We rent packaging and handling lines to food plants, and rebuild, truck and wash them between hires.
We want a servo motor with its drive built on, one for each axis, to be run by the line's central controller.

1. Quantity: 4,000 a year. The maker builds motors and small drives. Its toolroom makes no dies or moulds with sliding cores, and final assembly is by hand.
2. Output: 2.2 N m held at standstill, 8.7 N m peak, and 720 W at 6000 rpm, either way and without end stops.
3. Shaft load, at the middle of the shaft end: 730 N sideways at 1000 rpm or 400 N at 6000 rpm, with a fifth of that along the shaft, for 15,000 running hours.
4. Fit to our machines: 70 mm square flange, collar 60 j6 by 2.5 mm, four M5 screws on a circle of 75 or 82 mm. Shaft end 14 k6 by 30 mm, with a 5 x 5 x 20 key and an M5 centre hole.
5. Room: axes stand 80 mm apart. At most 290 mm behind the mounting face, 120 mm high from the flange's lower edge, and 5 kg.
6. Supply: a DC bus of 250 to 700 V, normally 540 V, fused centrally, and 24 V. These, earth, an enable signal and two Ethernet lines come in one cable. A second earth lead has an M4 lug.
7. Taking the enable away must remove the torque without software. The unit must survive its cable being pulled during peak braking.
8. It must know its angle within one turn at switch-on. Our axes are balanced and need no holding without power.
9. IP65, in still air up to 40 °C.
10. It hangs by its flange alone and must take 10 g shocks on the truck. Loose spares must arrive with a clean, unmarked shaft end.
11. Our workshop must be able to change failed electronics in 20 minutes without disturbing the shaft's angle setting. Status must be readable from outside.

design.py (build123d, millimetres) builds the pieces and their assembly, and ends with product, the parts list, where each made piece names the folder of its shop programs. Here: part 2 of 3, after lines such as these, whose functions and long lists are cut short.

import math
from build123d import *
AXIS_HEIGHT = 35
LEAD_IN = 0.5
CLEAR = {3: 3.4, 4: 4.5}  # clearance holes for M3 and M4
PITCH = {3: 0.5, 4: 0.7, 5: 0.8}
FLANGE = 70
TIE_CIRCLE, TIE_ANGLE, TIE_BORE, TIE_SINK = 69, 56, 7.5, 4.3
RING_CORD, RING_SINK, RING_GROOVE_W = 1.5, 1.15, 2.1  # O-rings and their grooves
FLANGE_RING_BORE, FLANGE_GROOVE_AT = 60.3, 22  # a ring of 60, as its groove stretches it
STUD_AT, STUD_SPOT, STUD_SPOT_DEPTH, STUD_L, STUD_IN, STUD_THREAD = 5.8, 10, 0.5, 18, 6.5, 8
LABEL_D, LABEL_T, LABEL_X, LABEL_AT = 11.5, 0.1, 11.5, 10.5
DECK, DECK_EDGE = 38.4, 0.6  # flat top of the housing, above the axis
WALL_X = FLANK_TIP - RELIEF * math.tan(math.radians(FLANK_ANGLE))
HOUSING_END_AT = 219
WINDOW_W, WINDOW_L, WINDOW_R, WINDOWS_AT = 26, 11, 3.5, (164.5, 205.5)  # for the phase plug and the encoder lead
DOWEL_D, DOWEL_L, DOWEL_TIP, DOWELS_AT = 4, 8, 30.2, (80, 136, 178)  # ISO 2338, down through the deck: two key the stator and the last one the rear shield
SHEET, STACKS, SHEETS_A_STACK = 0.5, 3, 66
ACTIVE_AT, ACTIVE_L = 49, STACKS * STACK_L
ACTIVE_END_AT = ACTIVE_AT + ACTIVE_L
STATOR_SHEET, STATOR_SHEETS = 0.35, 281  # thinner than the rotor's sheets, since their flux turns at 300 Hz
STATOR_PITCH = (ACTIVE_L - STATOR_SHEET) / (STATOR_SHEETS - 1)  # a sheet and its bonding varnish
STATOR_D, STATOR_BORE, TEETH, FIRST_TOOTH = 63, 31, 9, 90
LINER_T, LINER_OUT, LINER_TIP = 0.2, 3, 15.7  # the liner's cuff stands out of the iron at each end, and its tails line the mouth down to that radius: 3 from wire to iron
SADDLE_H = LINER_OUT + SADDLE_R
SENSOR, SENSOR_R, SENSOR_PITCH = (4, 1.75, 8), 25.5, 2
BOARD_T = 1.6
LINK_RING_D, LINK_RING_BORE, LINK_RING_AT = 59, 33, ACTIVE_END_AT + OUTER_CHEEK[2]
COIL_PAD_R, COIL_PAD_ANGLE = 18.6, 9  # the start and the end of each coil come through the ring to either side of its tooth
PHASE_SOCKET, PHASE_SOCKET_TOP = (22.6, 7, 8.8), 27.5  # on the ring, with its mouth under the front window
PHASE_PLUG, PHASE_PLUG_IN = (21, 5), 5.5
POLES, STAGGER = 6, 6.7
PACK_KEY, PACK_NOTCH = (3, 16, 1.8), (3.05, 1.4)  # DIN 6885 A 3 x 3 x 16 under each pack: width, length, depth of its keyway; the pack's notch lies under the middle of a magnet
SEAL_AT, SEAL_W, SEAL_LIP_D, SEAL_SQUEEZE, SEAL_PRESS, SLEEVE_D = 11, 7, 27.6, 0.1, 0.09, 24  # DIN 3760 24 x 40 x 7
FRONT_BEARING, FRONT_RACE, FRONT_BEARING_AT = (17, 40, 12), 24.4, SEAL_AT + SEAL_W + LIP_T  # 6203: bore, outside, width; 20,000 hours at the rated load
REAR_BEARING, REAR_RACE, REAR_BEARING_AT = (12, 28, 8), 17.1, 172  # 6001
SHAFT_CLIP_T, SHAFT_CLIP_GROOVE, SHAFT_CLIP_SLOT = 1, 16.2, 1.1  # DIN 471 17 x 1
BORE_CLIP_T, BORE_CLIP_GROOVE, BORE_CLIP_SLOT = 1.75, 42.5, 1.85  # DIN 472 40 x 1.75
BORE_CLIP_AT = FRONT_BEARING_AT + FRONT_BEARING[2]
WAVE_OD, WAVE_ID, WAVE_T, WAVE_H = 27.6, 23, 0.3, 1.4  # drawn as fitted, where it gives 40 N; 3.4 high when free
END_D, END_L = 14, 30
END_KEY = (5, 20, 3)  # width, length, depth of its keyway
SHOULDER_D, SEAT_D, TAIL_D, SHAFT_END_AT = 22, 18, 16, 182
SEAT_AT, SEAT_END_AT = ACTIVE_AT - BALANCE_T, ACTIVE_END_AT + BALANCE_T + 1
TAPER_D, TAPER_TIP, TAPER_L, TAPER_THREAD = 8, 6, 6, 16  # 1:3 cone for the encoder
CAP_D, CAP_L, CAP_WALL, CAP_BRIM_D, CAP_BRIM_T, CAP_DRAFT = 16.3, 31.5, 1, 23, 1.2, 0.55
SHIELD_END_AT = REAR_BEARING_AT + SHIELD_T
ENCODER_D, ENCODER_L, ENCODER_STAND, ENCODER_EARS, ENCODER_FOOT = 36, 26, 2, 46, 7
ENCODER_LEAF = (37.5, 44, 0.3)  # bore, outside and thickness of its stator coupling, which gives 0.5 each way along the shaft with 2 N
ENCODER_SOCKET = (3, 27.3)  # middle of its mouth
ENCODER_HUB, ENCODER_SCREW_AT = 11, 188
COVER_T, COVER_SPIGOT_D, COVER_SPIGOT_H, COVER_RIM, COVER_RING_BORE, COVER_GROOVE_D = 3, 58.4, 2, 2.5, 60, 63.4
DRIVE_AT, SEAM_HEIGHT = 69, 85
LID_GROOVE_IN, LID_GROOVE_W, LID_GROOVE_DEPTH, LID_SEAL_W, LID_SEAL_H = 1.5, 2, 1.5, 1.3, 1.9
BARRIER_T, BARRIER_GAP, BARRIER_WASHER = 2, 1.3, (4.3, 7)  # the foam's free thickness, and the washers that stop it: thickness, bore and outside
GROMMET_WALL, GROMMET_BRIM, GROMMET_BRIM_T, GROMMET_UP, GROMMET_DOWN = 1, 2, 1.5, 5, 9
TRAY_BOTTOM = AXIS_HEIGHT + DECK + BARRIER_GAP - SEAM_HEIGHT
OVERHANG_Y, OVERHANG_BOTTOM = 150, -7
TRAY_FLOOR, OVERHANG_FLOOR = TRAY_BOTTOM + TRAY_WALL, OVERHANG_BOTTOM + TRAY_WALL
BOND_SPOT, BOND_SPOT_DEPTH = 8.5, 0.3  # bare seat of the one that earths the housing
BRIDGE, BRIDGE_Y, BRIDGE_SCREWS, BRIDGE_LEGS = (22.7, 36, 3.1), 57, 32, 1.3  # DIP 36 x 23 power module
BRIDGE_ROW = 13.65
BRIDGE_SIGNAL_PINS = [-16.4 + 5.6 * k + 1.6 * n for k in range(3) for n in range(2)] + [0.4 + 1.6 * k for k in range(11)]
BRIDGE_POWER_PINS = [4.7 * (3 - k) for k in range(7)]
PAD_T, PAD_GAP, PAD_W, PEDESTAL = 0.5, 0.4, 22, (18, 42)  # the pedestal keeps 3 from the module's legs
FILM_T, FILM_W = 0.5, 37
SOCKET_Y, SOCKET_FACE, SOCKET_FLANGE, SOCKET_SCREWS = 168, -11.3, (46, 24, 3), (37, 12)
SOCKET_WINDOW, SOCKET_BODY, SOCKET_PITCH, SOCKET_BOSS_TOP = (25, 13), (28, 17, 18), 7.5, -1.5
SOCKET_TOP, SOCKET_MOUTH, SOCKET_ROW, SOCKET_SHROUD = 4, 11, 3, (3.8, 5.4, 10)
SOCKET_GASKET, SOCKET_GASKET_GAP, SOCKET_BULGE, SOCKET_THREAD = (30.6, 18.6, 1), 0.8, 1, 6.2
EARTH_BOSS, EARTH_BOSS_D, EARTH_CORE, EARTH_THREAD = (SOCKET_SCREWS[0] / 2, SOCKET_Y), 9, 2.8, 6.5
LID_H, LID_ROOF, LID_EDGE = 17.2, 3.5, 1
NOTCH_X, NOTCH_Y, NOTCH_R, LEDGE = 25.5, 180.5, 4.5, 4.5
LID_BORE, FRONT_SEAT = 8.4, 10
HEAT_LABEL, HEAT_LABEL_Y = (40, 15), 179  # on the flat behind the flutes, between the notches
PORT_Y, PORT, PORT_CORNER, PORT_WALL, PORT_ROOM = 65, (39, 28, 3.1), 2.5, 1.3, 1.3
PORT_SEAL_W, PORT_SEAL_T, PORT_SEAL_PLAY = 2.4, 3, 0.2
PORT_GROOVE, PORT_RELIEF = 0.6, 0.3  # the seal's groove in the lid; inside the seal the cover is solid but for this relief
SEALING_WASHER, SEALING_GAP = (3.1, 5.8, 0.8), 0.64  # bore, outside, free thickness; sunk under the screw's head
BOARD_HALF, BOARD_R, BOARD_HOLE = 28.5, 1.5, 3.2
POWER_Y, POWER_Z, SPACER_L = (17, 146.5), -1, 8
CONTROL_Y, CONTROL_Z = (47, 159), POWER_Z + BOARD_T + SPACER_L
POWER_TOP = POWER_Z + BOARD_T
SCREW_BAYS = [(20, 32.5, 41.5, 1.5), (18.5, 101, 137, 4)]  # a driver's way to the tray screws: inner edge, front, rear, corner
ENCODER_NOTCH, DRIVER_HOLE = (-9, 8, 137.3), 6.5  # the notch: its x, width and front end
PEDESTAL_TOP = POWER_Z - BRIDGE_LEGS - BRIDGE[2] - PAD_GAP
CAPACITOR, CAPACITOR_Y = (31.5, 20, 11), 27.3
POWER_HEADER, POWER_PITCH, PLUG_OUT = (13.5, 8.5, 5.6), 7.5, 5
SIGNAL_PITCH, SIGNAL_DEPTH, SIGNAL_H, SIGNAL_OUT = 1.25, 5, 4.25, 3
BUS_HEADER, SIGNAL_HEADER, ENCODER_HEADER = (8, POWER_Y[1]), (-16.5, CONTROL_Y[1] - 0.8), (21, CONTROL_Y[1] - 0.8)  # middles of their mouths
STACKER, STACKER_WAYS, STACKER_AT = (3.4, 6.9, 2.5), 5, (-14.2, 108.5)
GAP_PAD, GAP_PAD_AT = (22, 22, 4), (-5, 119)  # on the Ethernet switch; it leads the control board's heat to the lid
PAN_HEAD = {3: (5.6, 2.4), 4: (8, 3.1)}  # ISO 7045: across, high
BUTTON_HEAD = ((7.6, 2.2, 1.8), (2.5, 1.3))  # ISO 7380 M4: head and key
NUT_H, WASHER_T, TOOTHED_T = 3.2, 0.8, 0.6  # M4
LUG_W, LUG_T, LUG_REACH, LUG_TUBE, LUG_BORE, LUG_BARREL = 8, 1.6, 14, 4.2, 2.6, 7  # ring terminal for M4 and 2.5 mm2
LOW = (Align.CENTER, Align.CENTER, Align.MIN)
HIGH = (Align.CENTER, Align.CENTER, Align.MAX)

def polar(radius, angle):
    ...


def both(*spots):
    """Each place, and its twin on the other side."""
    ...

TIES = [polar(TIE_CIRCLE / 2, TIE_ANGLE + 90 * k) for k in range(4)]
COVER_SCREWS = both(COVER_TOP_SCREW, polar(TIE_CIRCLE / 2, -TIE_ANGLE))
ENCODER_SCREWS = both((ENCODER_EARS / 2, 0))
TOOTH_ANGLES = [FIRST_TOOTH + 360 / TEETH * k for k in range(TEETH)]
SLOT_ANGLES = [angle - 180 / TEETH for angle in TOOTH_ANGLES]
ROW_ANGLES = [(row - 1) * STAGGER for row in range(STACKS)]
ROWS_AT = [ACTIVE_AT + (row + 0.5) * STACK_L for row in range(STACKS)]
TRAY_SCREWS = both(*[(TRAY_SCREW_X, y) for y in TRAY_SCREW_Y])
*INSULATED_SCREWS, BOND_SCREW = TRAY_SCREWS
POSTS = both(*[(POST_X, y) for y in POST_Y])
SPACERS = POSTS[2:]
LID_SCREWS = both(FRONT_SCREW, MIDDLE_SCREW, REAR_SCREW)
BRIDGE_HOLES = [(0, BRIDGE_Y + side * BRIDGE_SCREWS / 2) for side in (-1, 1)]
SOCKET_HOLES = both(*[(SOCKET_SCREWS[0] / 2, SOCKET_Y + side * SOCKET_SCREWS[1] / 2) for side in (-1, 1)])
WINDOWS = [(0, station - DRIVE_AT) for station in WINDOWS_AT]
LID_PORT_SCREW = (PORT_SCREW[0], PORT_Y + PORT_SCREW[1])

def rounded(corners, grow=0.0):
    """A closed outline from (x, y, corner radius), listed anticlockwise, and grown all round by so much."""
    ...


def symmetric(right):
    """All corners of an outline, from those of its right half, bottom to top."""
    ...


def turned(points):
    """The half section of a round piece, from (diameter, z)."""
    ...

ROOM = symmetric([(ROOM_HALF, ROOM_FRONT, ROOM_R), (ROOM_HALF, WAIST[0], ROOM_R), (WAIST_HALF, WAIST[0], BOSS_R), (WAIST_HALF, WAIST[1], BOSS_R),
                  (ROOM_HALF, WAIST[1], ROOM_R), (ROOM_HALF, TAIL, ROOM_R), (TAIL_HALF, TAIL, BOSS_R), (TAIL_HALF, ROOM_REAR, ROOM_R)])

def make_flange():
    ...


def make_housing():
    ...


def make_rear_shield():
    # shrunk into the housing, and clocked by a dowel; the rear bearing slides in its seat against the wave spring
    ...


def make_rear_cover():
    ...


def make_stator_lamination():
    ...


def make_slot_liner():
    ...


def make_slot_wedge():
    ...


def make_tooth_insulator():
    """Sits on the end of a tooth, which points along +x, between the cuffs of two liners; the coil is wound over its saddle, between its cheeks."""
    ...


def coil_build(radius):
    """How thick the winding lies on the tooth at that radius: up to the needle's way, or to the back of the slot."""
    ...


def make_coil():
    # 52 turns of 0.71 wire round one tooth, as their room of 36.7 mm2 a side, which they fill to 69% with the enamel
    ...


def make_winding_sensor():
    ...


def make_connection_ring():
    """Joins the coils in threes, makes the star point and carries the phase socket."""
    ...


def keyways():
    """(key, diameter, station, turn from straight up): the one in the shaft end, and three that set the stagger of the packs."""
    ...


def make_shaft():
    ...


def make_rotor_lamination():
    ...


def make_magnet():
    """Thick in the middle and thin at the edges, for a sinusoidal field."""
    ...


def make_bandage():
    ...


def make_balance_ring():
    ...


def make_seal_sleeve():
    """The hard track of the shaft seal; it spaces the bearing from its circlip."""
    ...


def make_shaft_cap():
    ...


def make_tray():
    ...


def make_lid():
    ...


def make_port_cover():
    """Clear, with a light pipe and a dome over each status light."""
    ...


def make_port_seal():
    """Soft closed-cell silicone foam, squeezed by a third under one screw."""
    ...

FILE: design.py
def make_lid_seal():
    middle = LID_GROOVE_IN + LID_GROOVE_W / 2
    with BuildPart() as seal:
        with BuildSketch():
            add(rounded(ROOM, middle + LID_SEAL_W / 2))
            add(rounded(ROOM, middle - LID_SEAL_W / 2), mode=Mode.SUBTRACT)
        extrude(amount=LID_SEAL_H)
    return seal.part


def make_barrier_gasket():
    """Closed-cell silicone foam: keeps the winding's heat from the drive, and seals round the lead windows and screws."""
    length, room = OVERHANG_Y - 2, GROMMET_BRIM + 0.4
    with BuildPart() as gasket:
        with BuildSketch():
            with Locations((0, OVERHANG_Y / 2)):
                RectangleRounded(2 * (WALL_X - DECK_EDGE), length, 2)
            with Locations(*WINDOWS):
                RectangleRounded(WINDOW_W + 2 * room, WINDOW_L + 2 * room, WINDOW_R + room, mode=Mode.SUBTRACT)
            with Locations(*TRAY_SCREWS):
                Circle(BARRIER_WASHER[1] / 2, mode=Mode.SUBTRACT)
        extrude(amount=BARRIER_T)
    return gasket.part


def make_lead_grommet():
    """Lines a window through housing and tray; its brim, about z = 0, is caught between the two."""
    with BuildPart() as grommet:
        with BuildSketch(Plane.XY.offset(-GROMMET_DOWN)):
            RectangleRounded(WINDOW_W, WINDOW_L, WINDOW_R)
        extrude(amount=GROMMET_DOWN + GROMMET_UP)
        with BuildSketch():
            RectangleRounded(WINDOW_W + 2 * GROMMET_BRIM, WINDOW_L + 2 * GROMMET_BRIM, WINDOW_R + GROMMET_BRIM)
        extrude(amount=GROMMET_BRIM_T / 2, both=True)
        with BuildSketch():
            RectangleRounded(WINDOW_W - 2 * GROMMET_WALL, WINDOW_L - 2 * GROMMET_WALL, WINDOW_R - GROMMET_WALL)
        extrude(amount=GROMMET_DOWN, both=True, mode=Mode.SUBTRACT)
        ends = grommet.faces().filter_by(Plane.XY).sort_by(Axis.Z)
        chamfer(ends[0].outer_wire().edges() + ends[-1].outer_wire().edges(), LEAD_IN)
    return grommet.part


def make_socket_gasket():
    with BuildPart() as gasket:
        with BuildSketch():
            RectangleRounded(*SOCKET_GASKET[:2], WINDOW_R + 2)
            RectangleRounded(*SOCKET_WINDOW, WINDOW_R, mode=Mode.SUBTRACT)
        extrude(amount=SOCKET_GASKET[2])
    return gasket.part


def make_thermal_pad():
    """Ceramic-filled silicone, 3 W/m K."""
    with BuildPart() as pad:
        with BuildSketch():
            RectangleRounded(PAD_W, PEDESTAL[1], 2)
            with GridLocations(0, BRIDGE_SCREWS, 1, 2):
                Circle(BOARD_HOLE / 2, mode=Mode.SUBTRACT)
        extrude(amount=PAD_T)
    return pad.part


def make_gap_pad():
    """Soft ceramic-filled silicone, 3 W/m K, tacky on its underside."""
    with BuildPart() as pad:
        with BuildSketch():
            RectangleRounded(*GAP_PAD[:2], 2)
        extrude(amount=GAP_PAD[2])
    return pad.part


def make_insulating_sheet():
    with BuildPart() as film:
        with BuildSketch():
            with Locations((0, sum(POWER_Y) / 2)):
                RectangleRounded(FILM_W, POWER_Y[1] - POWER_Y[0] - 2, 2)
            with Locations(*WINDOWS):
                RectangleRounded(WINDOW_W, WINDOW_L, WINDOW_R, mode=Mode.SUBTRACT)
            with Locations((0, BRIDGE_Y)):
                RectangleRounded(PEDESTAL[0] + 1, PEDESTAL[1] + 1, 2.5, mode=Mode.SUBTRACT)
        extrude(amount=FILM_T)
    return film.part


def board_outline(front, rear):
    bays = [corner for x, start, end, radius in SCREW_BAYS if start > front for corner in ((BOARD_HALF, start, BOARD_R), (x, start, radius), (x, end, radius), (BOARD_HALF, end, BOARD_R))]
    return rounded(symmetric([(BOARD_HALF, front, BOARD_R), *bays, (BOARD_HALF, rear, BOARD_R)]))


def make_power_board():
    x, wide, front = ENCODER_NOTCH
    with BuildPart() as board:
        with BuildSketch():
            add(board_outline(*POWER_Y))
            with Locations((x, front)):
                RectangleRounded(wide, 30, 2, align=(Align.CENTER, Align.MIN), mode=Mode.SUBTRACT)
            with Locations(*POSTS):
                Circle(BOARD_HOLE / 2, mode=Mode.SUBTRACT)
            with Locations(*BRIDGE_HOLES):
                Circle(DRIVER_HOLE / 2, mode=Mode.SUBTRACT)
        extrude(amount=BOARD_T)
    return board.part


def make_control_board():
    with BuildPart() as board:
        with BuildSketch():
            add(board_outline(*CONTROL_Y))
            with Locations(*SPACERS):
                Circle(BOARD_HOLE / 2, mode=Mode.SUBTRACT)
        extrude(amount=BOARD_T)
    return board.part


# ---- Bought units
def make_washer(bore, outside, thick):
    with BuildPart() as washer:
        Cylinder(outside / 2, thick, align=LOW)
        Cylinder(bore / 2, thick, align=LOW, mode=Mode.SUBTRACT)
    return washer.part


def make_inner_ring(sizes, race):
    # the row of balls is a ridge round the ring
    bore, outside, width = sizes
    with BuildPart() as ring:
        revolve(turned([(bore + 0.6, 0), (race, 0), (race, width / 2 - 1), (race + 1.5, width / 2), (race, width / 2 + 1), (race, width), (bore + 0.6, width), (bore, width - 0.3), (bore, 0.3)]))
    return ring.part


def make_outer_ring(sizes, race):
    """With its shields."""
    bore, outside, width = sizes
    gap = race + 0.06
    with BuildPart() as ring:
        revolve(turned([(gap, 0), (outside - 0.6, 0), (outside, 0.3), (outside, width - 0.3), (outside - 0.6, width), (gap, width), (gap, width / 2 + 1), (gap + 1.5, width / 2), (gap, width / 2 - 1)]))
    return ring.part


def make_o_ring(bore):
    with BuildPart() as ring:
        Torus((bore + RING_CORD) / 2, RING_CORD / 2)
    return ring.part


def make_seal_case():
    outside = FRONT_BEARING[1] + SEAL_PRESS
    with BuildPart() as case:
        revolve(turned([(SEAL_LIP_D, 0.3), (outside - 6, 0.3), (outside - 5, 0.8), (outside - 4, 0), (outside - 0.6, 0), (outside, 0.3), (outside, SEAL_W - 0.3),
                        (outside - 0.6, SEAL_W), (outside - 2, SEAL_W), (outside - 2, 1.5), (SEAL_LIP_D, 1.5)]))
    return case.part


def make_seal_lip():
    track = SLEEVE_D - 2 * SEAL_SQUEEZE
    with BuildPart() as lip:
        revolve(turned([(SEAL_LIP_D, 0), (SEAL_LIP_D, SEAL_W - 1), (track + 1.5, SEAL_W - 1), (track, SEAL_W - 2.2), (SLEEVE_D + 0.3, SEAL_W - 3.5), (SLEEVE_D + 0.3, 0)]))
        fillet(lip.edges().group_by(Axis.Z)[0], 0.3)
    return lip.part


def make_shaft_circlip():
    inner, lug, back, eye, wide, gap = SHAFT_CLIP_GROOVE / 2, 3.8, 2.3, 1.7, 3.4, 3.3
    across = (gap + wide) / 2
    with BuildPart() as ring:
        with BuildSketch() as flat:
            with Locations((0, 0.2 * back)):
                Circle(inner + 0.8 * back)
            with Locations(*both((across, -0.6 * inner))):
                Rectangle(wide, inner + lug, align=(Align.CENTER, Align.MAX))
            Circle(inner + lug, mode=Mode.INTERSECT)
            Circle(inner, mode=Mode.SUBTRACT)
            Rectangle(gap, inner + 2 * lug, align=(Align.CENTER, Align.MAX), mode=Mode.SUBTRACT)
            fillet(flat.vertices(), 0.15 * back)
            with Locations(*both((across, -math.sqrt((inner + lug - eye) ** 2 - across**2)))):
                Circle(eye / 2, mode=Mode.SUBTRACT)
        extrude(amount=SHAFT_CLIP_T)
    return ring.part


def make_bore_circlip():
    outer, lug, back, eye, gap = BORE_CLIP_GROOVE / 2, 5.8, 3.9, 2.5, 7
    reach, across = outer - lug + eye, gap / 2 + eye
    turn = math.asin(across / reach)
    with BuildPart() as ring:
        with BuildSketch() as flat:
            Circle(outer + back)
            with Locations((0, -0.2 * back)):
                Circle(outer - 0.8 * back, mode=Mode.SUBTRACT)
            with Locations(Rot(Z=math.degrees(turn)) * Pos(-gap / 4, -outer)):
                Rectangle(2 * eye + gap / 2, 2 * lug)
            mirror(about=Plane.YZ)
            Circle(outer, mode=Mode.INTERSECT)
            Rectangle(gap, 2 * outer, align=(Align.CENTER, Align.MAX), mode=Mode.SUBTRACT)
            fillet(flat.vertices(), 0.2 * back)
            with Locations(*both((across, -reach * math.cos(turn)))):
                Circle(eye / 2, mode=Mode.SUBTRACT)
        extrude(amount=BORE_CLIP_T)
    return ring.part


def make_wave_spring():
    wave = (WAVE_H - WAVE_T) / 2
    rims = [Edge.make_spline([(*polar(d / 2, a), wave + wave * math.cos(math.radians(3 * a))) for a in range(0, 360, 10)], periodic=True) for d in (WAVE_ID, WAVE_OD)]
    with BuildPart() as spring:
        extrude(Face.make_surface_from_curves(*rims), amount=WAVE_T, dir=(0, 0, 1))
    return spring.part


def make_key(width, length):
    with BuildPart() as key:
        with BuildSketch():
            SlotOverall(length, width)
        extrude(amount=width)
        chamfer(key.edges().group_by(Axis.Z)[0] + key.edges().group_by(Axis.Z)[-1], 0.2)
    return key.part


def make_dowel():
    with BuildPart() as dowel:
        Cylinder(DOWEL_D / 2, DOWEL_L, align=LOW)
        chamfer(dowel.edges().filter_by(GeomType.CIRCLE), 0.4)
    return dowel.part


def make_encoder():
    """Two feet stand on z = 0. Between them and the body, a quarter turn away, lies a ring of spring leaf; the socket looks up."""
    bore, outside, leaf = ENCODER_LEAF
    socket = signal_size(8)
    with BuildPart() as encoder:
        with BuildSketch():
            with Locations(*ENCODER_SCREWS):
                Circle(ENCODER_FOOT / 2)
        extrude(amount=ENCODER_STAND)
        with BuildSketch(Plane.XY.offset(ENCODER_STAND)):
            Circle(outside / 2)
            Circle(bore / 2, mode=Mode.SUBTRACT)
            with PolarLocations(ENCODER_D / 2, 2, start_angle=90):
                Rectangle(5, ENCODER_FOOT)
        extrude(amount=-leaf)
        with Locations((0, 0, ENCODER_STAND)):
            Cylinder(ENCODER_D / 2, ENCODER_L, align=LOW)
        fillet(encoder.edges().sort_by(Axis.Z)[-1], 1.5)
        with Locations((*ENCODER_SOCKET, WINDOWS_AT[1] - SHIELD_END_AT - SIGNAL_H / 2)):
            Box(socket[0], ENCODER_D / 2, SIGNAL_H, align=(Align.CENTER, Align.MAX, Align.MIN))
            add(plug_nose(socket), mode=Mode.SUBTRACT)
        with Locations(*ENCODER_SCREWS):
            Cylinder(CLEAR[3] / 2, ENCODER_STAND, align=LOW, mode=Mode.SUBTRACT)
        Cylinder(ENCODER_HUB / 2 + 0.05, ENCODER_L + ENCODER_STAND, align=LOW, mode=Mode.SUBTRACT)
    return encoder.part


def make_encoder_shaft():
    """Its cone ends at z = 0, the end of the motor shaft."""
    seat, end = ENCODER_SCREW_AT - SHAFT_END_AT, SHIELD_END_AT + ENCODER_L - SHAFT_END_AT
    with BuildPart() as shaft:
        revolve(turned([(CLEAR[4], -TAPER_L), (TAPER_TIP, -TAPER_L), (TAPER_D, 0), (TAPER_D, 2), (ENCODER_HUB, 2), (ENCODER_HUB, end), (TIE_BORE, end),
                        (TIE_BORE, seat), (CLEAR[4], seat)]))
    return shaft.part


def make_hybrid_socket():
    # bus, earth, 24 V, inverter enable and two Ethernet lines; its flange seats on z = 0 and its mouth looks down
    (length, width, thick), (body_l, body_w, body_h), (shroud_bore, shroud_d, shroud_h) = SOCKET_FLANGE, SOCKET_BODY, SOCKET_SHROUD
    floor = SOCKET_MOUTH - thick - body_h
    with BuildPart() as socket:
        with BuildSketch():
            RectangleRounded(length, width, 3)
            with GridLocations(*SOCKET_SCREWS, 2, 2):
                Circle(CLEAR[3] / 2, mode=Mode.SUBTRACT)
        extrude(amount=-thick)
        with BuildSketch():
            RectangleRounded(SOCKET_GASKET[0] + 2 * SOCKET_BULGE, SOCKET_GASKET[1] + 2 * SOCKET_BULGE, WINDOW_R + 2)
        extrude(amount=-SOCKET_GASKET_GAP, mode=Mode.SUBTRACT)
        with BuildSketch(Plane.XY.offset(-thick)):
            RectangleRounded(SOCKET_WINDOW[0] - 0.6, SOCKET_WINDOW[1] - 0.6, WINDOW_R)
        extrude(amount=thick + SOCKET_TOP)
        with BuildSketch(Plane.XY.offset(-thick)):
            RectangleRounded(body_l, body_w, 3)
        extrude(amount=-body_h)
        with BuildSketch(Plane.XY.offset(-thick - body_h)):
            RectangleRounded(body_l - 3, body_w - 3, 1.5)
            with Locations((body_l / 2 - 2.5, body_w / 2 - 2.5)):  # key
                Rectangle(3, 3, mode=Mode.SUBTRACT)
        extrude(amount=SOCKET_MOUTH, mode=Mode.SUBTRACT)
        with Locations((-SOCKET_PITCH, -SOCKET_ROW, floor)):  # the earth pin makes first and breaks last
            Cylinder(1, shroud_h, align=HIGH)
        with Locations(*[(x, -SOCKET_ROW, floor) for x in (0, SOCKET_PITCH)]):  # the bus pins end 3 inside insulating shrouds, where no finger reaches them
            Cylinder(shroud_d / 2, shroud_h, align=HIGH)
            Cylinder(shroud_bore / 2, shroud_h, align=HIGH, mode=Mode.SUBTRACT)
            Cylinder(1, shroud_h - 3, align=HIGH)
        with Locations((-1.5, SOCKET_ROW, floor)):
            with GridLocations(3, 2.6, 6, 2):
                Cylinder(0.4, 6, align=HIGH)
        with Locations((0, 0, -thick - body_h + 6)):  # pegs for the plug's locking lever
            with Locations((0, body_w / 2, 0), (0, -body_w / 2, 0)):
                Cylinder(1.8, 3, rotation=(90, 0, 0))
    return socket.part


def make_bridge_module():
    """Six silicon carbide switches with their gate drivers; its heat face lies on z = 0."""
    # its legs, like the pins of the bus capacitor, the power header and the phase plug, go through the board, and are drawn only to its face
    width, length, thick = BRIDGE
    with BuildPart() as module:
        with BuildSketch():
            RectangleRounded(width, length, 1)
            with Locations((0, -length / 2), (0, length / 2)):
                SlotCenterToCenter(length - BRIDGE_SCREWS, CLEAR[3], rotation=90, mode=Mode.SUBTRACT)
        extrude(amount=thick)
        for side, pins, leg in ((-1, BRIDGE_SIGNAL_PINS, 0.5), (1, BRIDGE_POWER_PINS, 1.1)):
            with Locations(*[(side * BRIDGE_ROW, y, thick / 2) for y in pins]):
                Box(0.4, leg, thick / 2 + BRIDGE_LEGS, align=LOW)
                with Locations((-side * 1.3, 0, 0)):
                    Box(3, leg, 0.4, align=LOW)
    return module.part


def make_bus_capacitor():
    with BuildPart() as capacitor:
        Box(*CAPACITOR, align=LOW)
        fillet(capacitor.edges().filter_by(Axis.Y), 0.8)
    return capacitor.part


def signal_size(ways):
    return (ways - 1) * SIGNAL_PITCH + 4.5, SIGNAL_DEPTH, SIGNAL_H


def plug_nose(size):
    """The part of a plug that enters its header, with the rib that keys it; the header's mouth is at y = 0 and looks along +y."""
    wide, deep, high = size
    with BuildPart() as nose:
        with Locations((0, 0, 0.6)):
            Box(wide - 1.6, deep - 1.5, high - 1.6, align=(Align.CENTER, Align.MAX, Align.MIN))
            with Locations((wide / 2 - 1.8, 0, 0)):
                Box(0.8, deep - 1.5, high - 1.1, align=(Align.CENTER, Align.MAX, Align.MIN))
    return nose.part


def make_header(size):
    with BuildPart() as header:
        Box(*size, align=(Align.CENTER, Align.MAX, Align.MIN))
        add(plug_nose(size), mode=Mode.SUBTRACT)
    return header.part


def make_plug(size, out):
    with BuildPart() as plug:
        add(plug_nose(size))
        with Locations((0, 0, 0.3)):
            Box(size[0] - 0.8, out, size[2] - 0.6, align=(Align.CENTER, Align.MIN, Align.MIN))
    return plug.part


def phase_nose():
    """The end of the phase plug, with its lead-in and the rib that keys it; the socket's mouth is at z = 0."""
    with BuildPart() as nose:
        Box(*PHASE_PLUG, PHASE_PLUG_IN, align=HIGH)
        chamfer(nose.edges().group_by(Axis.Z)[0], 1)
        with Locations((PHASE_PLUG[0] / 4, PHASE_PLUG[1] / 2)):
            Box(1.5, 1.2, PHASE_PLUG_IN - 1, align=HIGH)
    return nose.part


def make_phase_plug():
    """Hangs from the power board, and finds its socket when the drive is lowered on the motor."""
    with BuildPart() as plug:
        add(phase_nose())
        Box(*PHASE_PLUG, SEAM_HEIGHT + POWER_Z - AXIS_HEIGHT - PHASE_SOCKET_TOP, align=LOW)
    return plug.part


def make_phase_socket():
    # its insert floats 0.8 each way, and is drawn in one with the body
    wide, deep, high = PHASE_SOCKET
    with BuildPart() as socket:
        Box(wide, high, deep, align=HIGH)
        add(phase_nose(), mode=Mode.SUBTRACT)
    return socket.part


def make_board_header():
    with BuildPart() as header:
        Box(*STACKER, align=LOW)
        with GridLocations(1.27, 1.27, 2, STACKER_WAYS):
            Box(0.4, 0.4, SPACER_L - 1.5, align=LOW)
    return header.part


def make_board_socket():
    with BuildPart() as socket:
        Box(*STACKER[:2], SPACER_L - STACKER[2] - 0.5, align=HIGH)
        with Locations((0, 0, -1)):
            with GridLocations(1.27, 1.27, 2, STACKER_WAYS):
                Box(0.4, 0.4, SPACER_L, align=HIGH, mode=Mode.SUBTRACT)
    return socket.part


def make_label():
    with BuildPart() as label:
        Cylinder(LABEL_D / 2, LABEL_T, align=LOW)
    return label.part


def make_heat_label():
    with BuildPart() as label:
        with BuildSketch():
            RectangleRounded(*HEAT_LABEL, 1.5)
        extrude(amount=LABEL_T)
    return label.part


def make_cap_screw(length, head=(7, 4, 0.4), key=(3, 2.2)):
    """M4, ISO 4762; with a lower, rounder head ISO 7380."""
    with BuildPart() as screw:
        Cylinder(head[0] / 2, head[1], align=LOW)
        fillet(screw.edges().sort_by(Axis.Z)[-1], head[2])
        Cylinder(2, length, align=HIGH)
        with BuildSketch(Plane.XY.offset(head[1])):
            RegularPolygon(key[0] / 2, 6, major_radius=False)
        extrude(amount=-key[1], mode=Mode.SUBTRACT)
    return screw.part


def make_pan_screw(d, length):
    across, high = PAN_HEAD[d]
    with BuildPart() as screw:
        Cylinder(across / 2, high, align=LOW)
        fillet(screw.edges().sort_by(Axis.Z)[-1], 0.55 * high)
        Cylinder(d / 2, length, align=HIGH)
        with BuildSketch(Plane.XY.offset(high)):
            Rectangle(d, d / 5)
            Rectangle(d / 5, d)
        extrude(amount=-high / 2, mode=Mode.SUBTRACT)
    return screw.part


def make_earth_stud():
    with BuildPart() as stud:
        Cylinder(2, STUD_L, align=HIGH)
        chamfer(stud.edges().filter_by(GeomType.CIRCLE), 0.4)
    return stud.part


def hexagon(flats, high, turn=0):
    with BuildPart() as body:
        Cylinder(0.59 * flats, high, align=LOW)
        chamfer(body.edges().filter_by(GeomType.CIRCLE), 0.08 * flats)
        with BuildSketch():
            RegularPolygon(flats / 2, 6, major_radius=False, rotation=turn)
        extrude(amount=high, mode=Mode.INTERSECT)
    return body.part


def make_nut():
    with BuildPart() as nut:
        add(hexagon(7, NUT_H))
        Cylinder(2, NUT_H, align=LOW, mode=Mode.SUBTRACT)
    return nut.part


def make_toothed_washer():
    with BuildPart() as washer:
        with BuildSketch():
            Circle(3.1)
            with PolarLocations(3.3, 10):
                Rectangle(1.5, 1.3)
            Circle(2.15, mode=Mode.SUBTRACT)
        extrude(amount=TOOTHED_T)
    return washer.part


def make_earth_lug():
    """Its palm lies on z = 0, and the wire leaves along +x."""
    with BuildPart() as lug:
        with BuildSketch():
            Circle(LUG_W / 2)
            Rectangle(LUG_W / 2 + 0.6, LUG_W, align=(Align.MIN, Align.CENTER))
            Circle(2.15, mode=Mode.SUBTRACT)
        extrude(amount=LUG_T)
        for x, wide, high, radius in ((LUG_W / 2 + 0.6, LUG_W, LUG_T, 0.3), (LUG_REACH - LUG_BARREL, LUG_TUBE, LUG_TUBE, LUG_TUBE / 2 - 0.02)):
            with BuildSketch(Plane.YZ.offset(x)):
                RectangleRounded(wide, high, radius, align=(Align.CENTER, Align.MIN))
        loft()
        with BuildSketch(Plane.YZ.offset(LUG_REACH - LUG_BARREL)):
            with Locations((0, LUG_TUBE / 2)):
                Circle(LUG_TUBE / 2)
                Circle(LUG_BORE / 2, mode=Mode.SUBTRACT)
        extrude(amount=LUG_BARREL)
    return lug.part


def make_spacer():
    with BuildPart() as spacer:
        add(hexagon(5.5, SPACER_L, 30))
        with Locations((0, 0, SPACER_L)):
            Cylinder(1.5, 6, align=HIGH, mode=Mode.SUBTRACT)
        Cylinder(1.5 - 0.65 * PITCH[3], 1.5 * PITCH[3], align=HIGH)
        with Locations((0, 0, -1.5 * PITCH[3])):
            Cylinder(1.5, 6 - 1.5 * PITCH[3], align=HIGH)
        chamfer(spacer.edges().group_by(Axis.Z)[0], 0.6 * PITCH[3])
    return spacer.part


# ---- Places
MOTOR = Plane((0, 0, AXIS_HEIGHT), x_dir=(-1, 0, 0), z_dir=(0, 1, 0)).location

DRIVE = Pos(0, DRIVE_AT, SEAM_HEIGHT)
STUD = Pos(0, STUD_AT, AXIS_HEIGHT + FLANGE / 2 - STUD_SPOT_DEPTH)
FLIP, TURN, UNDER = Rot(X=180), Rot(Z=180), Rot(Y=180)
LUG = DRIVE * Pos(*EARTH_BOSS, POWER_Z) * TURN
SHEETS = STACKS * SHEETS_A_STACK
MAGNETS = [(row, ROW_ANGLES[row] + 360 / POLES * (k + 0.5)) for row in range(STACKS) for k in range(POLES)]
PHASE_MOUTH = Pos(0, WINDOWS_AT[0], AXIS_HEIGHT + PHASE_SOCKET_TOP)
SENSOR_ANGLE = SLOT_ANGLES[-1]
COIL_PADS = [[polar(COIL_PAD_R, angle + side * COIL_PAD_ANGLE) for side in (-1, 1)] for angle in TOOTH_ANGLES]
SENSOR_PADS = [polar(SENSOR_R + side * SENSOR_PITCH / 2, SENSOR_ANGLE) for side in (-1, 1)]


def on_axis(station, angle=0):
    return MOTOR * Pos(Z=station) * Rot(Z=angle)


def in_drive(z, spot=(0, 0)):
    return DRIVE * Pos(*spot, z)


if __name__ == "__main__":
    stator_sheet, rotor_sheet, magnet, coil = make_stator_lamination(), make_rotor_lamination(), make_magnet(), make_coil()
    insulator, liner, balance_ring, spacer, nut = make_tooth_insulator(), make_slot_liner(), make_balance_ring(), make_spacer(), make_nut()
    tie_screw, tray_screw = make_cap_screw(25), make_cap_screw(12, *BUTTON_HEAD)
    m3x6, m3x8, m3x10, m4x10, m4x16 = (make_pan_screw(*size) for size in ((3, 6), (3, 8), (3, 10), (4, 10), (4, 16)))
    washer, barrier_washer, grommet = make_washer(4.3, 9, WASHER_T), make_washer(*BARRIER_WASHER, BARRIER_GAP), make_lead_grommet()
    wedge, dowel, toothed_washer, encoder_plug = make_slot_wedge(), make_dowel(), make_toothed_washer(), make_plug(signal_size(8), SIGNAL_OUT)
    key_seats, pack_key = [on_axis(station, angle) * Pos(Y=d / 2 - key[2]) * Rot(-90, 0, 90) for key, d, station, angle in keyways()], make_key(*PACK_KEY[:2])
    bond_seat = in_drive(TRAY_FLOOR - BOND_SPOT_DEPTH, BOND_SCREW)
    assembly = Compound(children=[
        MOTOR * make_housing(),  # Housing-1
        MOTOR * make_flange(),  # Flange-1
        on_axis(FLANGE_GROOVE_AT + RING_GROOVE_W / 2) * make_o_ring(FLANGE_RING_BORE),  # Flange O-ring-1
        *[MOTOR * Pos(x, y, TIE_SINK) * FLIP * tie_screw for x, y in TIES],  # Flange screw, thread lock
        on_axis(SEAL_AT) * make_seal_case(),  # Shaft seal case-1
        on_axis(SEAL_AT) * make_seal_lip(),  # Shaft seal lip-1
        on_axis(FRONT_BEARING_AT) * make_outer_ring(FRONT_BEARING, FRONT_RACE),  # Front bearing outer ring-1
        on_axis(FRONT_BEARING_AT) * make_inner_ring(FRONT_BEARING, FRONT_RACE),  # Front bearing inner ring-1
        on_axis(BORE_CLIP_AT) * make_bore_circlip(),  # Bore circlip-1
        on_axis(REAR_BEARING_AT) * make_outer_ring(REAR_BEARING, REAR_RACE),  # Rear bearing outer ring-1
        on_axis(REAR_BEARING_AT) * make_inner_ring(REAR_BEARING, REAR_RACE),  # Rear bearing inner ring-1
        on_axis(REAR_BEARING_AT + REAR_BEARING[2]) * make_wave_spring(),  # Wave spring-1
        on_axis(REAR_BEARING_AT) * make_rear_shield(),  # Rear shield-1
        *[Pos(0, station, AXIS_HEIGHT + DOWEL_TIP) * dowel for station in DOWELS_AT],  # Dowel
        *[on_axis(ACTIVE_AT + k * STATOR_PITCH) * stator_sheet for k in range(STATOR_SHEETS)],  # Stator lamination
        *[on_axis(ACTIVE_AT - LINER_OUT, angle) * liner for angle in SLOT_ANGLES],  # Slot liner
        *[on_axis(ACTIVE_AT, angle) * FLIP * insulator for angle in TOOTH_ANGLES],  # Tooth insulator
        *[on_axis(ACTIVE_END_AT, angle) * insulator for angle in TOOTH_ANGLES],  # Tooth insulator
        *[on_axis(ACTIVE_AT + ACTIVE_L / 2, angle) * coil for angle in TOOTH_ANGLES],  # Coil
        *[on_axis(ACTIVE_AT, angle) * wedge for angle in SLOT_ANGLES],  # Slot wedge
        on_axis(ACTIVE_END_AT, SENSOR_ANGLE) * Pos(SENSOR_R, 0) * make_winding_sensor(),  # Winding thermistor-1
        on_axis(LINK_RING_AT) * make_connection_ring(),  # Connection ring-1
        PHASE_MOUTH * make_phase_socket(),  # Phase socket-1
        MOTOR * make_shaft(),  # Shaft-1
        *[on_axis(station) * balance_ring for station in (SEAT_AT, ACTIVE_END_AT)],  # Balance ring
        *[on_axis(ACTIVE_AT + k * SHEET, ROW_ANGLES[k // SHEETS_A_STACK]) * rotor_sheet for k in range(SHEETS)],  # Rotor lamination
        *[seat * pack_key for seat in key_seats[1:]],  # Pack key
        *[on_axis(ROWS_AT[row], angle) * magnet for row, angle in MAGNETS],  # Magnet
        on_axis(SEAT_AT) * make_bandage(),  # Rotor bandage-1
        on_axis(SEAL_AT) * make_seal_sleeve(),  # Seal sleeve-1
        on_axis(SEAL_AT - SHAFT_CLIP_T, 215) * make_shaft_circlip(),  # Shaft circlip-1
        key_seats[0] * make_key(*END_KEY[:2]),  # Key-1
        on_axis(CAP_L - 1.3 * CAP_WALL - END_L - 0.4) * UNDER * make_shaft_cap(),  # Shaft cap-1
        on_axis(SHIELD_END_AT) * make_encoder(),  # Encoder-1
        on_axis(SHAFT_END_AT) * make_encoder_shaft(),  # Encoder shaft-1
        on_axis(ENCODER_SCREW_AT) * make_cap_screw(20),  # Encoder centre screw, thread lock-1
        *[MOTOR * Pos(x, y, SHIELD_END_AT + ENCODER_STAND) * m3x8 for x, y in ENCODER_SCREWS],  # Encoder screw, thread lock
        on_axis(HOUSING_END_AT + RING_SINK / 2) * make_o_ring(COVER_RING_BORE),  # Cover O-ring-1
        on_axis(HOUSING_END_AT) * make_rear_cover(),  # Rear cover-1
        *[MOTOR * Pos(x, y, HOUSING_END_AT + COVER_T) * m3x10 for x, y in COVER_SCREWS],  # Cover screw, thread lock
        in_drive(TRAY_BOTTOM - (BARRIER_GAP + BARRIER_T) / 2) * make_barrier_gasket(),  # Barrier gasket-1
        *[in_drive(TRAY_BOTTOM - BARRIER_GAP, spot) * barrier_washer for spot in INSULATED_SCREWS],  # Barrier washer
        in_drive(TRAY_BOTTOM - BARRIER_GAP, BOND_SCREW) * make_washer(*BARRIER_WASHER, BARRIER_GAP),  # Bond washer-1
        *[in_drive(TRAY_BOTTOM - BARRIER_GAP / 2, spot) * grommet for spot in WINDOWS],  # Lead grommet
        DRIVE * make_tray(),  # Tray-1
        *[in_drive(TRAY_FLOOR, spot) * tray_screw for spot in INSULATED_SCREWS],  # Tray screw, thread lock
        bond_seat * Pos(Z=TOOTHED_T) * make_cap_screw(12, *BUTTON_HEAD),  # Bond screw-1
        in_drive(SOCKET_FACE - SOCKET_GASKET_GAP, (0, SOCKET_Y)) * make_socket_gasket(),  # Socket gasket-1
        in_drive(SOCKET_FACE, (0, SOCKET_Y)) * make_hybrid_socket(),  # Hybrid socket-1
        *[in_drive(SOCKET_FACE - SOCKET_FLANGE[2], spot) * FLIP * m3x8 for spot in SOCKET_HOLES],  # Socket screw, thread lock
        in_drive(TRAY_FLOOR) * make_insulating_sheet(),  # Insulating sheet-1
        in_drive(PEDESTAL_TOP, (0, BRIDGE_Y)) * make_thermal_pad(),  # Thermal pad-1
        in_drive(PEDESTAL_TOP + PAD_GAP, (0, BRIDGE_Y)) * make_bridge_module(),  # Bridge module-1
        *[in_drive(POWER_Z - BRIDGE_LEGS, spot) * m3x8 for spot in BRIDGE_HOLES],  # Bridge screw, thread lock
        in_drive(POWER_Z) * make_power_board(),  # Power board-1
        in_drive(POWER_TOP, (0, CAPACITOR_Y)) * make_bus_capacitor(),  # Bus capacitor-1
        in_drive(POWER_TOP, BUS_HEADER) * make_header(POWER_HEADER),  # Power header-1
        in_drive(POWER_TOP, BUS_HEADER) * make_plug(POWER_HEADER, PLUG_OUT),  # Power plug-1
        PHASE_MOUTH * make_phase_plug(),  # Phase plug-1
        in_drive(POWER_TOP, STACKER_AT) * make_board_header(),  # Board header-1
        *[in_drive(POWER_TOP, spot) * spacer for spot in SPACERS],  # Spacer
        in_drive(CONTROL_Z) * make_control_board(),  # Control board-1
        in_drive(CONTROL_Z, STACKER_AT) * make_board_socket(),  # Board socket-1
        in_drive(CONTROL_Z, SIGNAL_HEADER) * UNDER * make_header(signal_size(12)),  # Signal header-1
        in_drive(CONTROL_Z, SIGNAL_HEADER) * UNDER * make_plug(signal_size(12), SIGNAL_OUT),  # Signal plug-1
        in_drive(CONTROL_Z, ENCODER_HEADER) * UNDER * make_header(signal_size(8)),  # Encoder header-1
        *[place * encoder_plug for place in (in_drive(CONTROL_Z, ENCODER_HEADER) * UNDER, on_axis(WINDOWS_AT[1] - SIGNAL_H / 2) * Pos(*ENCODER_SOCKET))],  # Encoder plug
        in_drive(CONTROL_Z + BOARD_T, GAP_PAD_AT) * make_gap_pad(),  # Gap pad-1
        *[in_drive(POWER_TOP, spot) * m3x6 for spot in POSTS[:2]],  # Board screw, thread lock
        *[in_drive(CONTROL_Z + BOARD_T, spot) * m3x6 for spot in SPACERS],  # Board screw, thread lock
        in_drive(-LID_GROOVE_DEPTH) * make_lid_seal(),  # Lid seal-1
        DRIVE * make_lid(),  # Lid-1
        *[in_drive(FRONT_SEAT, spot) * m4x16 for spot in LID_SCREWS[:2]],  # Nose screw, thread lock
        *[in_drive(LEDGE, spot) * m4x10 for spot in LID_SCREWS[2:]],  # Lid screw, thread lock
        in_drive(LID_H + (PORT_ROOM - PORT_GROOVE - PORT_SEAL_T) / 2, (0, PORT_Y)) * make_port_seal(),  # Port seal-1
        in_drive(LID_H, (0, PORT_Y)) * make_port_cover(),  # Port cover-1
        in_drive(LID_H + PORT[2] - (SEALING_GAP + SEALING_WASHER[2]) / 2, LID_PORT_SCREW) * make_washer(*SEALING_WASHER),  # Sealing washer-1
        in_drive(LID_H + PORT[2], LID_PORT_SCREW) * m3x8,  # Port screw-1
        STUD * Pos(Z=STUD_L - STUD_IN) * make_earth_stud(),  # Earth stud-1
        *[place * toothed_washer for place in (STUD, LUG * Pos(Z=LUG_T + WASHER_T), bond_seat)],  # Toothed washer
        *[STUD * Pos(Z=TOOTHED_T + z) * nut for z in (0, NUT_H + 2 * WASHER_T)],  # Earth nut
        *[STUD * Pos(Z=TOOTHED_T + NUT_H + z) * washer for z in (0, WASHER_T)],  # Earth washer
        LUG * make_earth_lug(),  # Earth lug-1
        LUG * Pos(Z=LUG_T) * washer,  # Earth washer-3
        LUG * Pos(Z=LUG_T + WASHER_T + TOOTHED_T) * make_cap_screw(8, *BUTTON_HEAD),  # Earth screw-1
        Pos(-LABEL_X, LABEL_AT, AXIS_HEIGHT + FLANGE / 2) * make_label(),  # Earth label-1
        in_drive(LID_H, (0, HEAT_LABEL_Y)) * make_heat_label(),  # Heat label-1
    ])

    def copies(name, first, last=None):
        return [f"{name}-{k}" for k in (range(first, last + 1) if last else range(1, first + 1))]

    def put(names, way=None, travel=None, **more):
        step = {"put": [name if name[0] == "@" or name[-1].isdigit() else name + "-1" for name in ([names] if isinstance(names, str) else names)], **more}
        return step | ({"from": way, "travel": travel} if way else {})

    def made(folder, material, finish, **more):
        return {"folder": folder, "material": material, "finish": finish, **more}

    def unit(name, material, finish, grams, **more):
        return {"bought": name, "material": material, "finish": finish, "grams": grams, **more}

    def female(d, start, end):
        return {"male": False, "d": d, "pitch": PITCH[d], "from": list(start), "to": list(end)}

    def fit(d, z, size, **more):
        return {"at": [d / 2, 0, z], "size": size, **more}

    def shoulder(d, z, place=0.05):
        return {"at": [d / 2, 0, z], "place": place}

    def wire(d, colour, *way):
        """A lead of the fixed body through (point, direction) pairs."""
        return {"d": d, "finish": colour, "through": [["frame", [round(v, 2) for v in point], list(direction)] for point, direction in way]}

    def motor_point(x, y, station):
        return -x, station, AXIS_HEIGHT + y

    def outward(angle):
        x, y = polar(1, angle)
        return -x, 0, y

    def drive_point(x, y, z):
        return x, DRIVE_AT + y, SEAM_HEIGHT + z

    FRONT, REAR, UP, DOWN = (0, -1, 0), (0, 1, 0), (0, 0, 1), (0, 0, -1)
    stator_sheets, rotor_sheets = copies("Stator lamination", STATOR_SHEETS), copies("Rotor lamination", SHEETS)
    encoder_name = "optical sine/cosine encoder SKS36, 128 periods, single-turn absolute, Hiperface, 7 to 12 V 60 mA"
    seal_name = "rotary shaft seal DIN 3760 24 x 40 x 7, steel case, FKM lip"
    power_wire_z, signal_wire_z, socket_top = POWER_TOP + POWER_HEADER[2] / 2, CONTROL_Z - SIGNAL_H / 2, SOCKET_FACE + SOCKET_TOP
    packs = [rotor_sheets[row * SHEETS_A_STACK:(row + 1) * SHEETS_A_STACK] for row in range(STACKS)]

    coil_ends = [wire(0.71, "copper", (motor_point(*pad, ACTIVE_END_AT + SADDLE_H + coil_build(polar(COIL_PAD_R, COIL_PAD_ANGLE)[0])), REAR), (motor_point(*pad, LINK_RING_AT), REAR))
                 for pads in COIL_PADS for pad in pads]
    thermistor_leads = [wire(0.7, "white plastic", (motor_point(*pad, ACTIVE_END_AT + SENSOR[2]), REAR), (motor_point(*pad, LINK_RING_AT), REAR)) for pad in SENSOR_PADS]
    bus_leads = [wire(3, colour, (drive_point(pin, SOCKET_Y - SOCKET_ROW, socket_top), UP), (drive_point(BUS_HEADER[0] + side * POWER_PITCH / 2, BUS_HEADER[1] + PLUG_OUT, power_wire_z), FRONT))
                 for pin, side, colour in ((0, -1, "black plastic"), (SOCKET_PITCH, 1, "red plastic"))]  # 2.5 mm2, double insulated
    earth_lead = wire(2.4, "green plastic", (drive_point(-SOCKET_PITCH, SOCKET_Y - SOCKET_ROW, socket_top), UP), (drive_point(EARTH_BOSS[0] - LUG_REACH, EARTH_BOSS[1], POWER_Z + LUG_TUBE / 2), (1, 0, 0)))
    signal_lead = wire(2.5, "blue plastic", (drive_point(-SOCKET_PITCH, SOCKET_Y + SOCKET_ROW, socket_top), UP), (drive_point(SIGNAL_HEADER[0], SIGNAL_HEADER[1] + SIGNAL_OUT, signal_wire_z), FRONT))
    # The encoder lead belongs to the drive; its loop round the socket is the slack that lets it be plugged in before the drive comes down.
    encoder_lead = wire(2.5, "grey plastic", (motor_point(ENCODER_SOCKET[0], ENCODER_SOCKET[1] + SIGNAL_OUT, WINDOWS_AT[1]), UP), (drive_point(ENCODER_NOTCH[0] + 1, WINDOWS[1][1] + 1.5, TRAY_FLOOR), UP),
                        (drive_point(ENCODER_NOTCH[0], POWER_Y[1] + 1, 2), REAR), (drive_point(-ENCODER_HEADER[0], SOCKET_Y, 2), REAR), (drive_point(0, SOCKET_Y + 14, 4), (1, 0, 0)),
                        (drive_point(ENCODER_HEADER[0], SOCKET_Y - 1, signal_wire_z), FRONT), (drive_point(ENCODER_HEADER[0], ENCODER_HEADER[1] + SIGNAL_OUT, signal_wire_z), FRONT))

    product = {
        "name": "Integrated servo motor with drive, 70 mm flange, 2.2 N m",
        "yearly": 4000,
        "pieces": {
            "Housing": made("housing", "aluminium 6063-T6", "#23242c paint"),
            "Flange": made("flange", "aluminium A380", "aluminium", threads=[female(4, *[(0, FLANGE / 2 - STUD_SPOT_DEPTH - depth, STUD_AT) for depth in (0, STUD_THREAD)])]),
            "Rear shield": made("rear_shield", "aluminium A380", "aluminium"),
            "Rear cover": made("rear_cover", "aluminium A380", "#23242c paint"),
            "Tray": made("tray", "aluminium A380", "#2e3038 paint"),
            "Lid": made("lid", "aluminium A380", "#94949a paint"),
            "Shaft": made("shaft", "alloy steel 42CrMo4", "steel"),
            "Seal sleeve": made("seal_sleeve", "stainless steel 420", "stainless steel"),
            "Balance ring": made("balance_ring", "stainless steel 303", "stainless steel"),
            "Stator lamination": made("stator_lamination", "electrical steel M270-35A", "grey steel"),
            "Rotor lamination": made("rotor_lamination", "electrical steel M400-50A", "grey steel"),
            "Tooth insulator": made("tooth_insulator", "PPS-GF40", "#c9b892 plastic"),
            "Slot wedge": made("slot_wedge", "PPSU", "#b8863c plastic"),
            "Shaft cap": made("shaft_cap", "LDPE", "#e8e23c plastic", flexible=True),
            "Port cover": made("port_cover", "PC", "clear"),
            "Port seal": made("port_seal", "foam", "#58a848 rubber"),
            "Lid seal": made("lid_seal", "silicone", "black rubber"),
            "Barrier gasket": made("barrier_gasket", "foam", "black rubber"),
            "Lead grommet": made("lead_grommet", "silicone", "grey rubber"),
            "Socket gasket": made("socket_gasket", "silicone", "black rubber"),
            "Thermal pad": made("thermal_pad", "silicone", "pink rubber"),
            "Gap pad": made("gap_pad", "silicone", "pink rubber"),
            "Insulating sheet": made("insulating_sheet", "PC V0", "white plastic"),
            "Connection ring": made("connection_ring", "FR4", "green"),
            "Power board": made("power_board", "FR4", "green"),
            "Control board": made("control_board", "FR4", "green"),
            "Coil": unit("enamelled copper wire 0.71, grade 2, class F, 52 turns", "copper", "copper", 44),
            "Slot liner": unit("aramid paper and polyester slot liner 0.2 x 105, class F, 9 kV", "aramid paper", "#e8dcb8 plastic", 0.9),
            "Winding thermistor": unit("flat PTC thermistor 130 C with leads", "plastic", "brown plastic", 0.2),
            "Magnet": unit("neodymium arc magnet N48SH 32.6 x 12 x 3, nickel plated", "neodymium", "nickel", 7.2),
            "Rotor bandage": unit("glass fibre banding tape with epoxy, 0.2", "glass fibre", "#d9cf9a plastic", 3.5),
            "Front bearing outer ring": {"bought": "BEARING 6203"},
            "Front bearing inner ring": {"bought": "BEARING 6203"},
            "Rear bearing outer ring": {"bought": "BEARING 6001"},
            "Rear bearing inner ring": {"bought": "BEARING 6001"},
            "Shaft seal case": unit(seal_name, "steel", "stainless steel", 12),
            "Shaft seal lip": unit(seal_name, "rubber FKM", "#17381f rubber", 1.5),
            "Shaft circlip": unit("shaft circlip DIN 471 17 x 1, groove 16.2 x 1.1", "spring steel", "blackened spring steel", 0.833, flexible=True),
            "Bore circlip": unit("bore circlip DIN 472 40 x 1.75, groove 42.5 x 1.85", "spring steel", "blackened spring steel", 4.966, flexible=True),
            "Wave spring": unit("wave spring washer for bearing 6001, 27.6 x 23 x 0.3, 40 N", "spring steel", "bright steel", 0.431, flexible=True),
            "Key": unit("parallel key DIN6885 A 5 x 5 x 20, steel C45", "steel C45", "bright steel", 3.71),
            "Pack key": unit("parallel key DIN6885 A 3 x 3 x 16, steel C45", "steel C45", "bright steel", 1.08),
            "Dowel": {"bought": f"ISO2338 {DOWEL_D}x{DOWEL_L}"},
            **{name: {"bought": "ORING 60x1.5"} for name in ("Flange O-ring", "Cover O-ring")},
            "Encoder": unit(encoder_name, "aluminium", "#2a5fa8 plastic", 58),
            "Encoder shaft": unit(encoder_name, "steel", "stainless steel", 12),
            "Hybrid socket": unit("hybrid panel socket IP65, finger-proof: DC bus 800 V 20 A, leading earth, 24 V, enable, two Ethernet lines", "zinc", "nickel", 42),
            "Bridge module": unit("three-phase SiC power module IM828-XCC, 1200 V, 20 A at 80 C, with gate drivers", "epoxy", "black plastic", 7),
            "Bus capacitor": unit("film capacitor 3 uF 900 V DC, low profile", "PP", "#3060b0 plastic", 8),
            "Power header": unit("keyed board header, 2 ways at 7.5 mm, 800 V 20 A", "PA6", "black plastic", 1),
            "Power plug": unit("keyed crimp plug, 2 ways at 7.5 mm, 800 V 20 A", "PA6", "black plastic", 1.2),
            "Phase socket": unit("keyed floating board socket, right-angled, 3 ways 800 V 20 A and 2 signal ways, 150 C", "PPS-GF40", "black plastic", 2),
            "Phase plug": unit("keyed blind-mate board plug, 27 high, 3 ways 800 V 20 A and 2 signal ways, 150 C", "PPS-GF40", "black plastic", 5.5),
            "Signal header": unit("keyed board header GH, 12 ways at 1.25 mm", "PA6", "white plastic", 0.4),
            "Signal plug": unit("keyed crimp plug GH, 12 ways at 1.25 mm", "PA6", "white plastic", 0.4),
            "Encoder header": unit("keyed board header GH, 8 ways at 1.25 mm", "PA6", "white plastic", 0.3),
            "Encoder plug": unit("keyed crimp plug GH, 8 ways at 1.25 mm", "PA6", "white plastic", 0.3),
            "Board header": unit("pin header 2 x 5 at 1.27 mm", "PA6", "black plastic", 0.5),
            "Board socket": unit("pin socket 2 x 5 at 1.27 mm", "PA6", "black plastic", 0.6),
            "Spacer": unit("male-female hexagon standoff M3 x 8 + 6, 5.5 across flats, brass", "brass", "brass", 1.8,
                           threads=[female(3, (0, 0, -0.75), (0, 0, -6)) | {"male": True}, female(3, (0, 0, SPACER_L), (0, 0, SPACER_L - 6))]),
            # Thread lock is a dry patch that comes on the screw; the spacers have it too.
            "Flange screw, thread lock": {"bought": "ISO4762 M4x25", "finish": "zinc steel"},
            "Encoder centre screw, thread lock": {"bought": "ISO4762 M4x20"},
            "Tray screw, thread lock": {"bought": "ISO7380 M4x12"},
            "Nose screw, thread lock": {"bought": "ISO7045 M4x16"},
            "Lid screw, thread lock": {"bought": "ISO7045 M4x10"},
            "Cover screw, thread lock": {"bought": "ISO7045 M3x10"},
            "Board screw, thread lock": {"bought": "ISO7045 M3x6"},
            **{name: {"bought": "ISO7045 M3x8"} for name in ("Encoder screw, thread lock", "Socket screw, thread lock", "Bridge screw, thread lock", "Port screw")},
            "Earth stud": {"bought": f"ROD M4x{STUD_L}"},  # class 8.8, jammed by its lower nut
            "Earth screw": {"bought": "ISO7380 M4x8"},
            "Bond screw": {"bought": "ISO7380 M4x12", "finish": "zinc steel"},  # its thread is bare, and a toothed washer locks it
            "Bond washer": unit("spacer washer for M4, 4.3 x 7 x 1.3, stainless steel", "stainless steel 304", "stainless steel", 0.25),
            "Earth nut": {"bought": "ISO4032 M4"},
            "Earth washer": {"bought": "ISO7089 M4"},
            "Toothed washer": unit("toothed lock washer DIN 6798 A 4.3", "spring steel", "zinc steel", 0.15),
            "Barrier washer": unit("insulating washer for M4, 4.3 x 7 x 1.3, glass-epoxy G11", "glass-epoxy", "#c8b060 plastic", 0.06),
            "Earth lug": unit("bare ring terminal 2.5 mm2, M4", "copper, tinned", "tin", 1.2),
            "Sealing washer": unit("sealing washer for M3, 3.1 x 5.8 x 0.8, EPDM", "rubber EPDM", "black rubber", 0.02),
            "Earth label": unit("self-adhesive earth label, 11.5 across", "PET", "#dfe2f0 plastic", 0.02),
            "Heat label": unit("self-adhesive hot-surface warning label, black on yellow, 40 x 15", "PET", "#f2c418 plastic", 0.08),
        },
        "bodies": {
            "frame": ["Housing-1"],
            "rotor": ["Shaft-1", *copies("Balance ring", 2), *rotor_sheets, *copies("Magnet", len(MAGNETS)), "Rotor bandage-1", "Seal sleeve-1", "Shaft circlip-1", "Key-1", *copies("Pack key", STACKS),
                      "Front bearing inner ring-1", "Rear bearing inner ring-1", "Encoder shaft-1", "Encoder centre screw, thread lock-1"],
            "cap": ["Shaft cap-1"],
        },
        "joins": [
            ["Shaft seal case-1", "Flange-1", "press"],
            *[[name, "Housing-1", "press"] for name in copies("Dowel", len(DOWELS_AT))],
            *[[name, "Housing-1", "press"] for name in ("Rear shield-1", *stator_sheets)],  # the housing is heated and shrinks onto them
            *[[a, b, "glue"] for sheets in (stator_sheets, *packs) for a, b in zip(sheets, sheets[1:])],  # bonding varnish
            # The wound stator is impregnated with resin, which bonds all that touches in it; a liner is listed with the first sheet only, and the thermistor with one of its two coils
            *[[liner, stator_sheets[0], "glue"] for liner in copies("Slot liner", TEETH)],
            *[[name, stator_sheets[0 if k < TEETH else -1], "glue"] for k, name in enumerate(copies("Tooth insulator", 2 * TEETH))],
            *[[f"Coil-{k + 1}", f"Tooth insulator-{k + 1 + end}", "glue"] for k in range(TEETH) for end in (0, TEETH)],
            *[[wedge, liner, "glue"] for wedge, liner in zip(copies("Slot wedge", TEETH), copies("Slot liner", TEETH))],
            ["Winding thermistor-1", f"Coil-{TEETH}", "glue"], ["Phase socket-1", "Connection ring-1", "solder"],
            *[["Connection ring-1", name, "glue"] for name in copies("Tooth insulator", TEETH + 1, 2 * TEETH)],  # the coil ends are soldered into it too
            *[[name, "Shaft-1", "glue"] for name in (*rotor_sheets, *copies("Balance ring", 2))],  # retaining compound
            *[[name, "Shaft-1", "press"] for name in ("Seal sleeve-1", "Key-1", *copies("Pack key", STACKS))],
            *[[name, "Shaft-1", "press"] for name in ("Front bearing inner ring-1", "Rear bearing inner ring-1")],  # tight by k6, and drawn at their nominal size
            # Each magnet is glued to its pack between two ribs, which carry the torque; only the bandage's resin is listed
            *[["Rotor bandage-1", name, "glue"] for name in (*copies("Magnet", len(MAGNETS)), *copies("Balance ring", 2))],
            ["Insulating sheet-1", "Tray-1", "glue"], ["Gap pad-1", "Control board-1", "glue"], ["Earth label-1", "Flange-1", "glue"], ["Heat label-1", "Lid-1", "glue"],
            *[[name, "Power board-1", "solder"] for name in ("Bridge module-1", "Bus capacitor-1", "Power header-1", "Phase plug-1", "Board header-1")],
            *[[name, "Control board-1", "solder"] for name in ("Board socket-1", "Signal header-1", "Encoder header-1")],
            *[[f"{kind} plug-1", f"{kind} header-1", "press"] for kind in ("Power", "Signal", "Encoder")], ["Encoder plug-2", "Encoder-1", "press"],  # they latch
        ],
        # The shipping cap sticks on the shaft end, and is pulled off before the motor is mounted; it is listed on the frame
        "joints": [{"name": "shaft", "type": "hinge", "on": "frame", "moves": "rotor", "at": [0, 0, AXIS_HEIGHT], "axis": list(FRONT)},
                   {"name": "shipping cap", "type": "slide", "on": "frame", "moves": "cap", "at": [0, -END_L, AXIS_HEIGHT], "axis": list(FRONT), "range": [0, 2 * END_L], "loose": True}],
        "drives": [{"joint": "shaft", "by": ["Coil-1", "Magnet-1"], "rated": 2.2, "peak": 8.7, "speed": 36000, "brake": False}],  # rated is at stall, and falls to 1.15 at full speed
        # Rails: DC bus 250 to 700 V, 1.6 A at 540 V and 13 A peak, from the hybrid socket by the bus leads to the power board; the 20 A fuses and the bulk capacitors are in the machine's central supply.
        # On the board eight 8 kW suppressors in series hold it under 1000 V if it opens in peak braking, and resistors drain it from 700 to 60 V in 4.5 s.
        # Comparators trip the bridge at 28 A in any of the three shunts and at 750 V on the bus, without the processor.
        # 24 V 0.2 A, 0.36 A at most, by the signal lead to the control board and its 1 A fuse.
        # Earth: from the socket by its own lead to the tray, on to the housing by the bond screw and its steel washer, and from the machine to the stud on the flange.
        # 12 V 0.12 A at most from the control board by the board header to the power board's isolated converter, which gives 15 V to the gate drivers and 3.3 V to the current controller.
        # Motor, 3 A rms at stall and 18 A crest at peak torque: bridge module, phase plug and socket, connection ring, coils. Thermistor: its leads, the ring and the same plug, to the current controller.
        # Encoder: 8 V and its signals from the control board, by the encoder lead.
        # Stop: the machine takes the inverter enable away. One optocoupler then shuts the bridge's own enable and a second cuts its six gate lines; the processor can only read them.
        # Heat: bolted to its machine in air of 40 C, the drive's box stays near 75 C at stall and 80 C at 720 W; each board has a sensor that lowers the current if it gets hotter.
        "cables": [*coil_ends, *thermistor_leads, *bus_leads, earth_lead, signal_lead, encoder_lead],
        "order": [
            {"group": "stator", "steps": [
                put(stator_sheets[0]), *[put(sheet, REAR, 2) for sheet in stator_sheets[1:]],
                put(copies("Slot liner", TEETH), REAR, ACTIVE_L + 2 * LINER_OUT),
                put(copies("Tooth insulator", TEETH), FRONT, 5), put(copies("Tooth insulator", TEETH + 1, 2 * TEETH), REAR, 5),
                *[put(name, in_place="wound") for name in copies("Coil", TEETH)], put(copies("Slot wedge", TEETH), REAR, ACTIVE_L + 15),
                put("Winding thermistor", REAR, 20), put("Connection ring", REAR, 5), put("Phase socket", REAR, 5)]},
            {"group": "front shield", "steps": [
                put("Flange"), put(["Front bearing outer ring", "Front bearing inner ring"], REAR, 20), put("Bore circlip", REAR, 8), put("Flange O-ring", REAR, 18)]},
            *[{"group": f"pack {row}", "steps": [put(sheets[0]), *[put(sheet, REAR, 2) for sheet in sheets[1:]]]} for row, sheets in enumerate(packs, 1)],
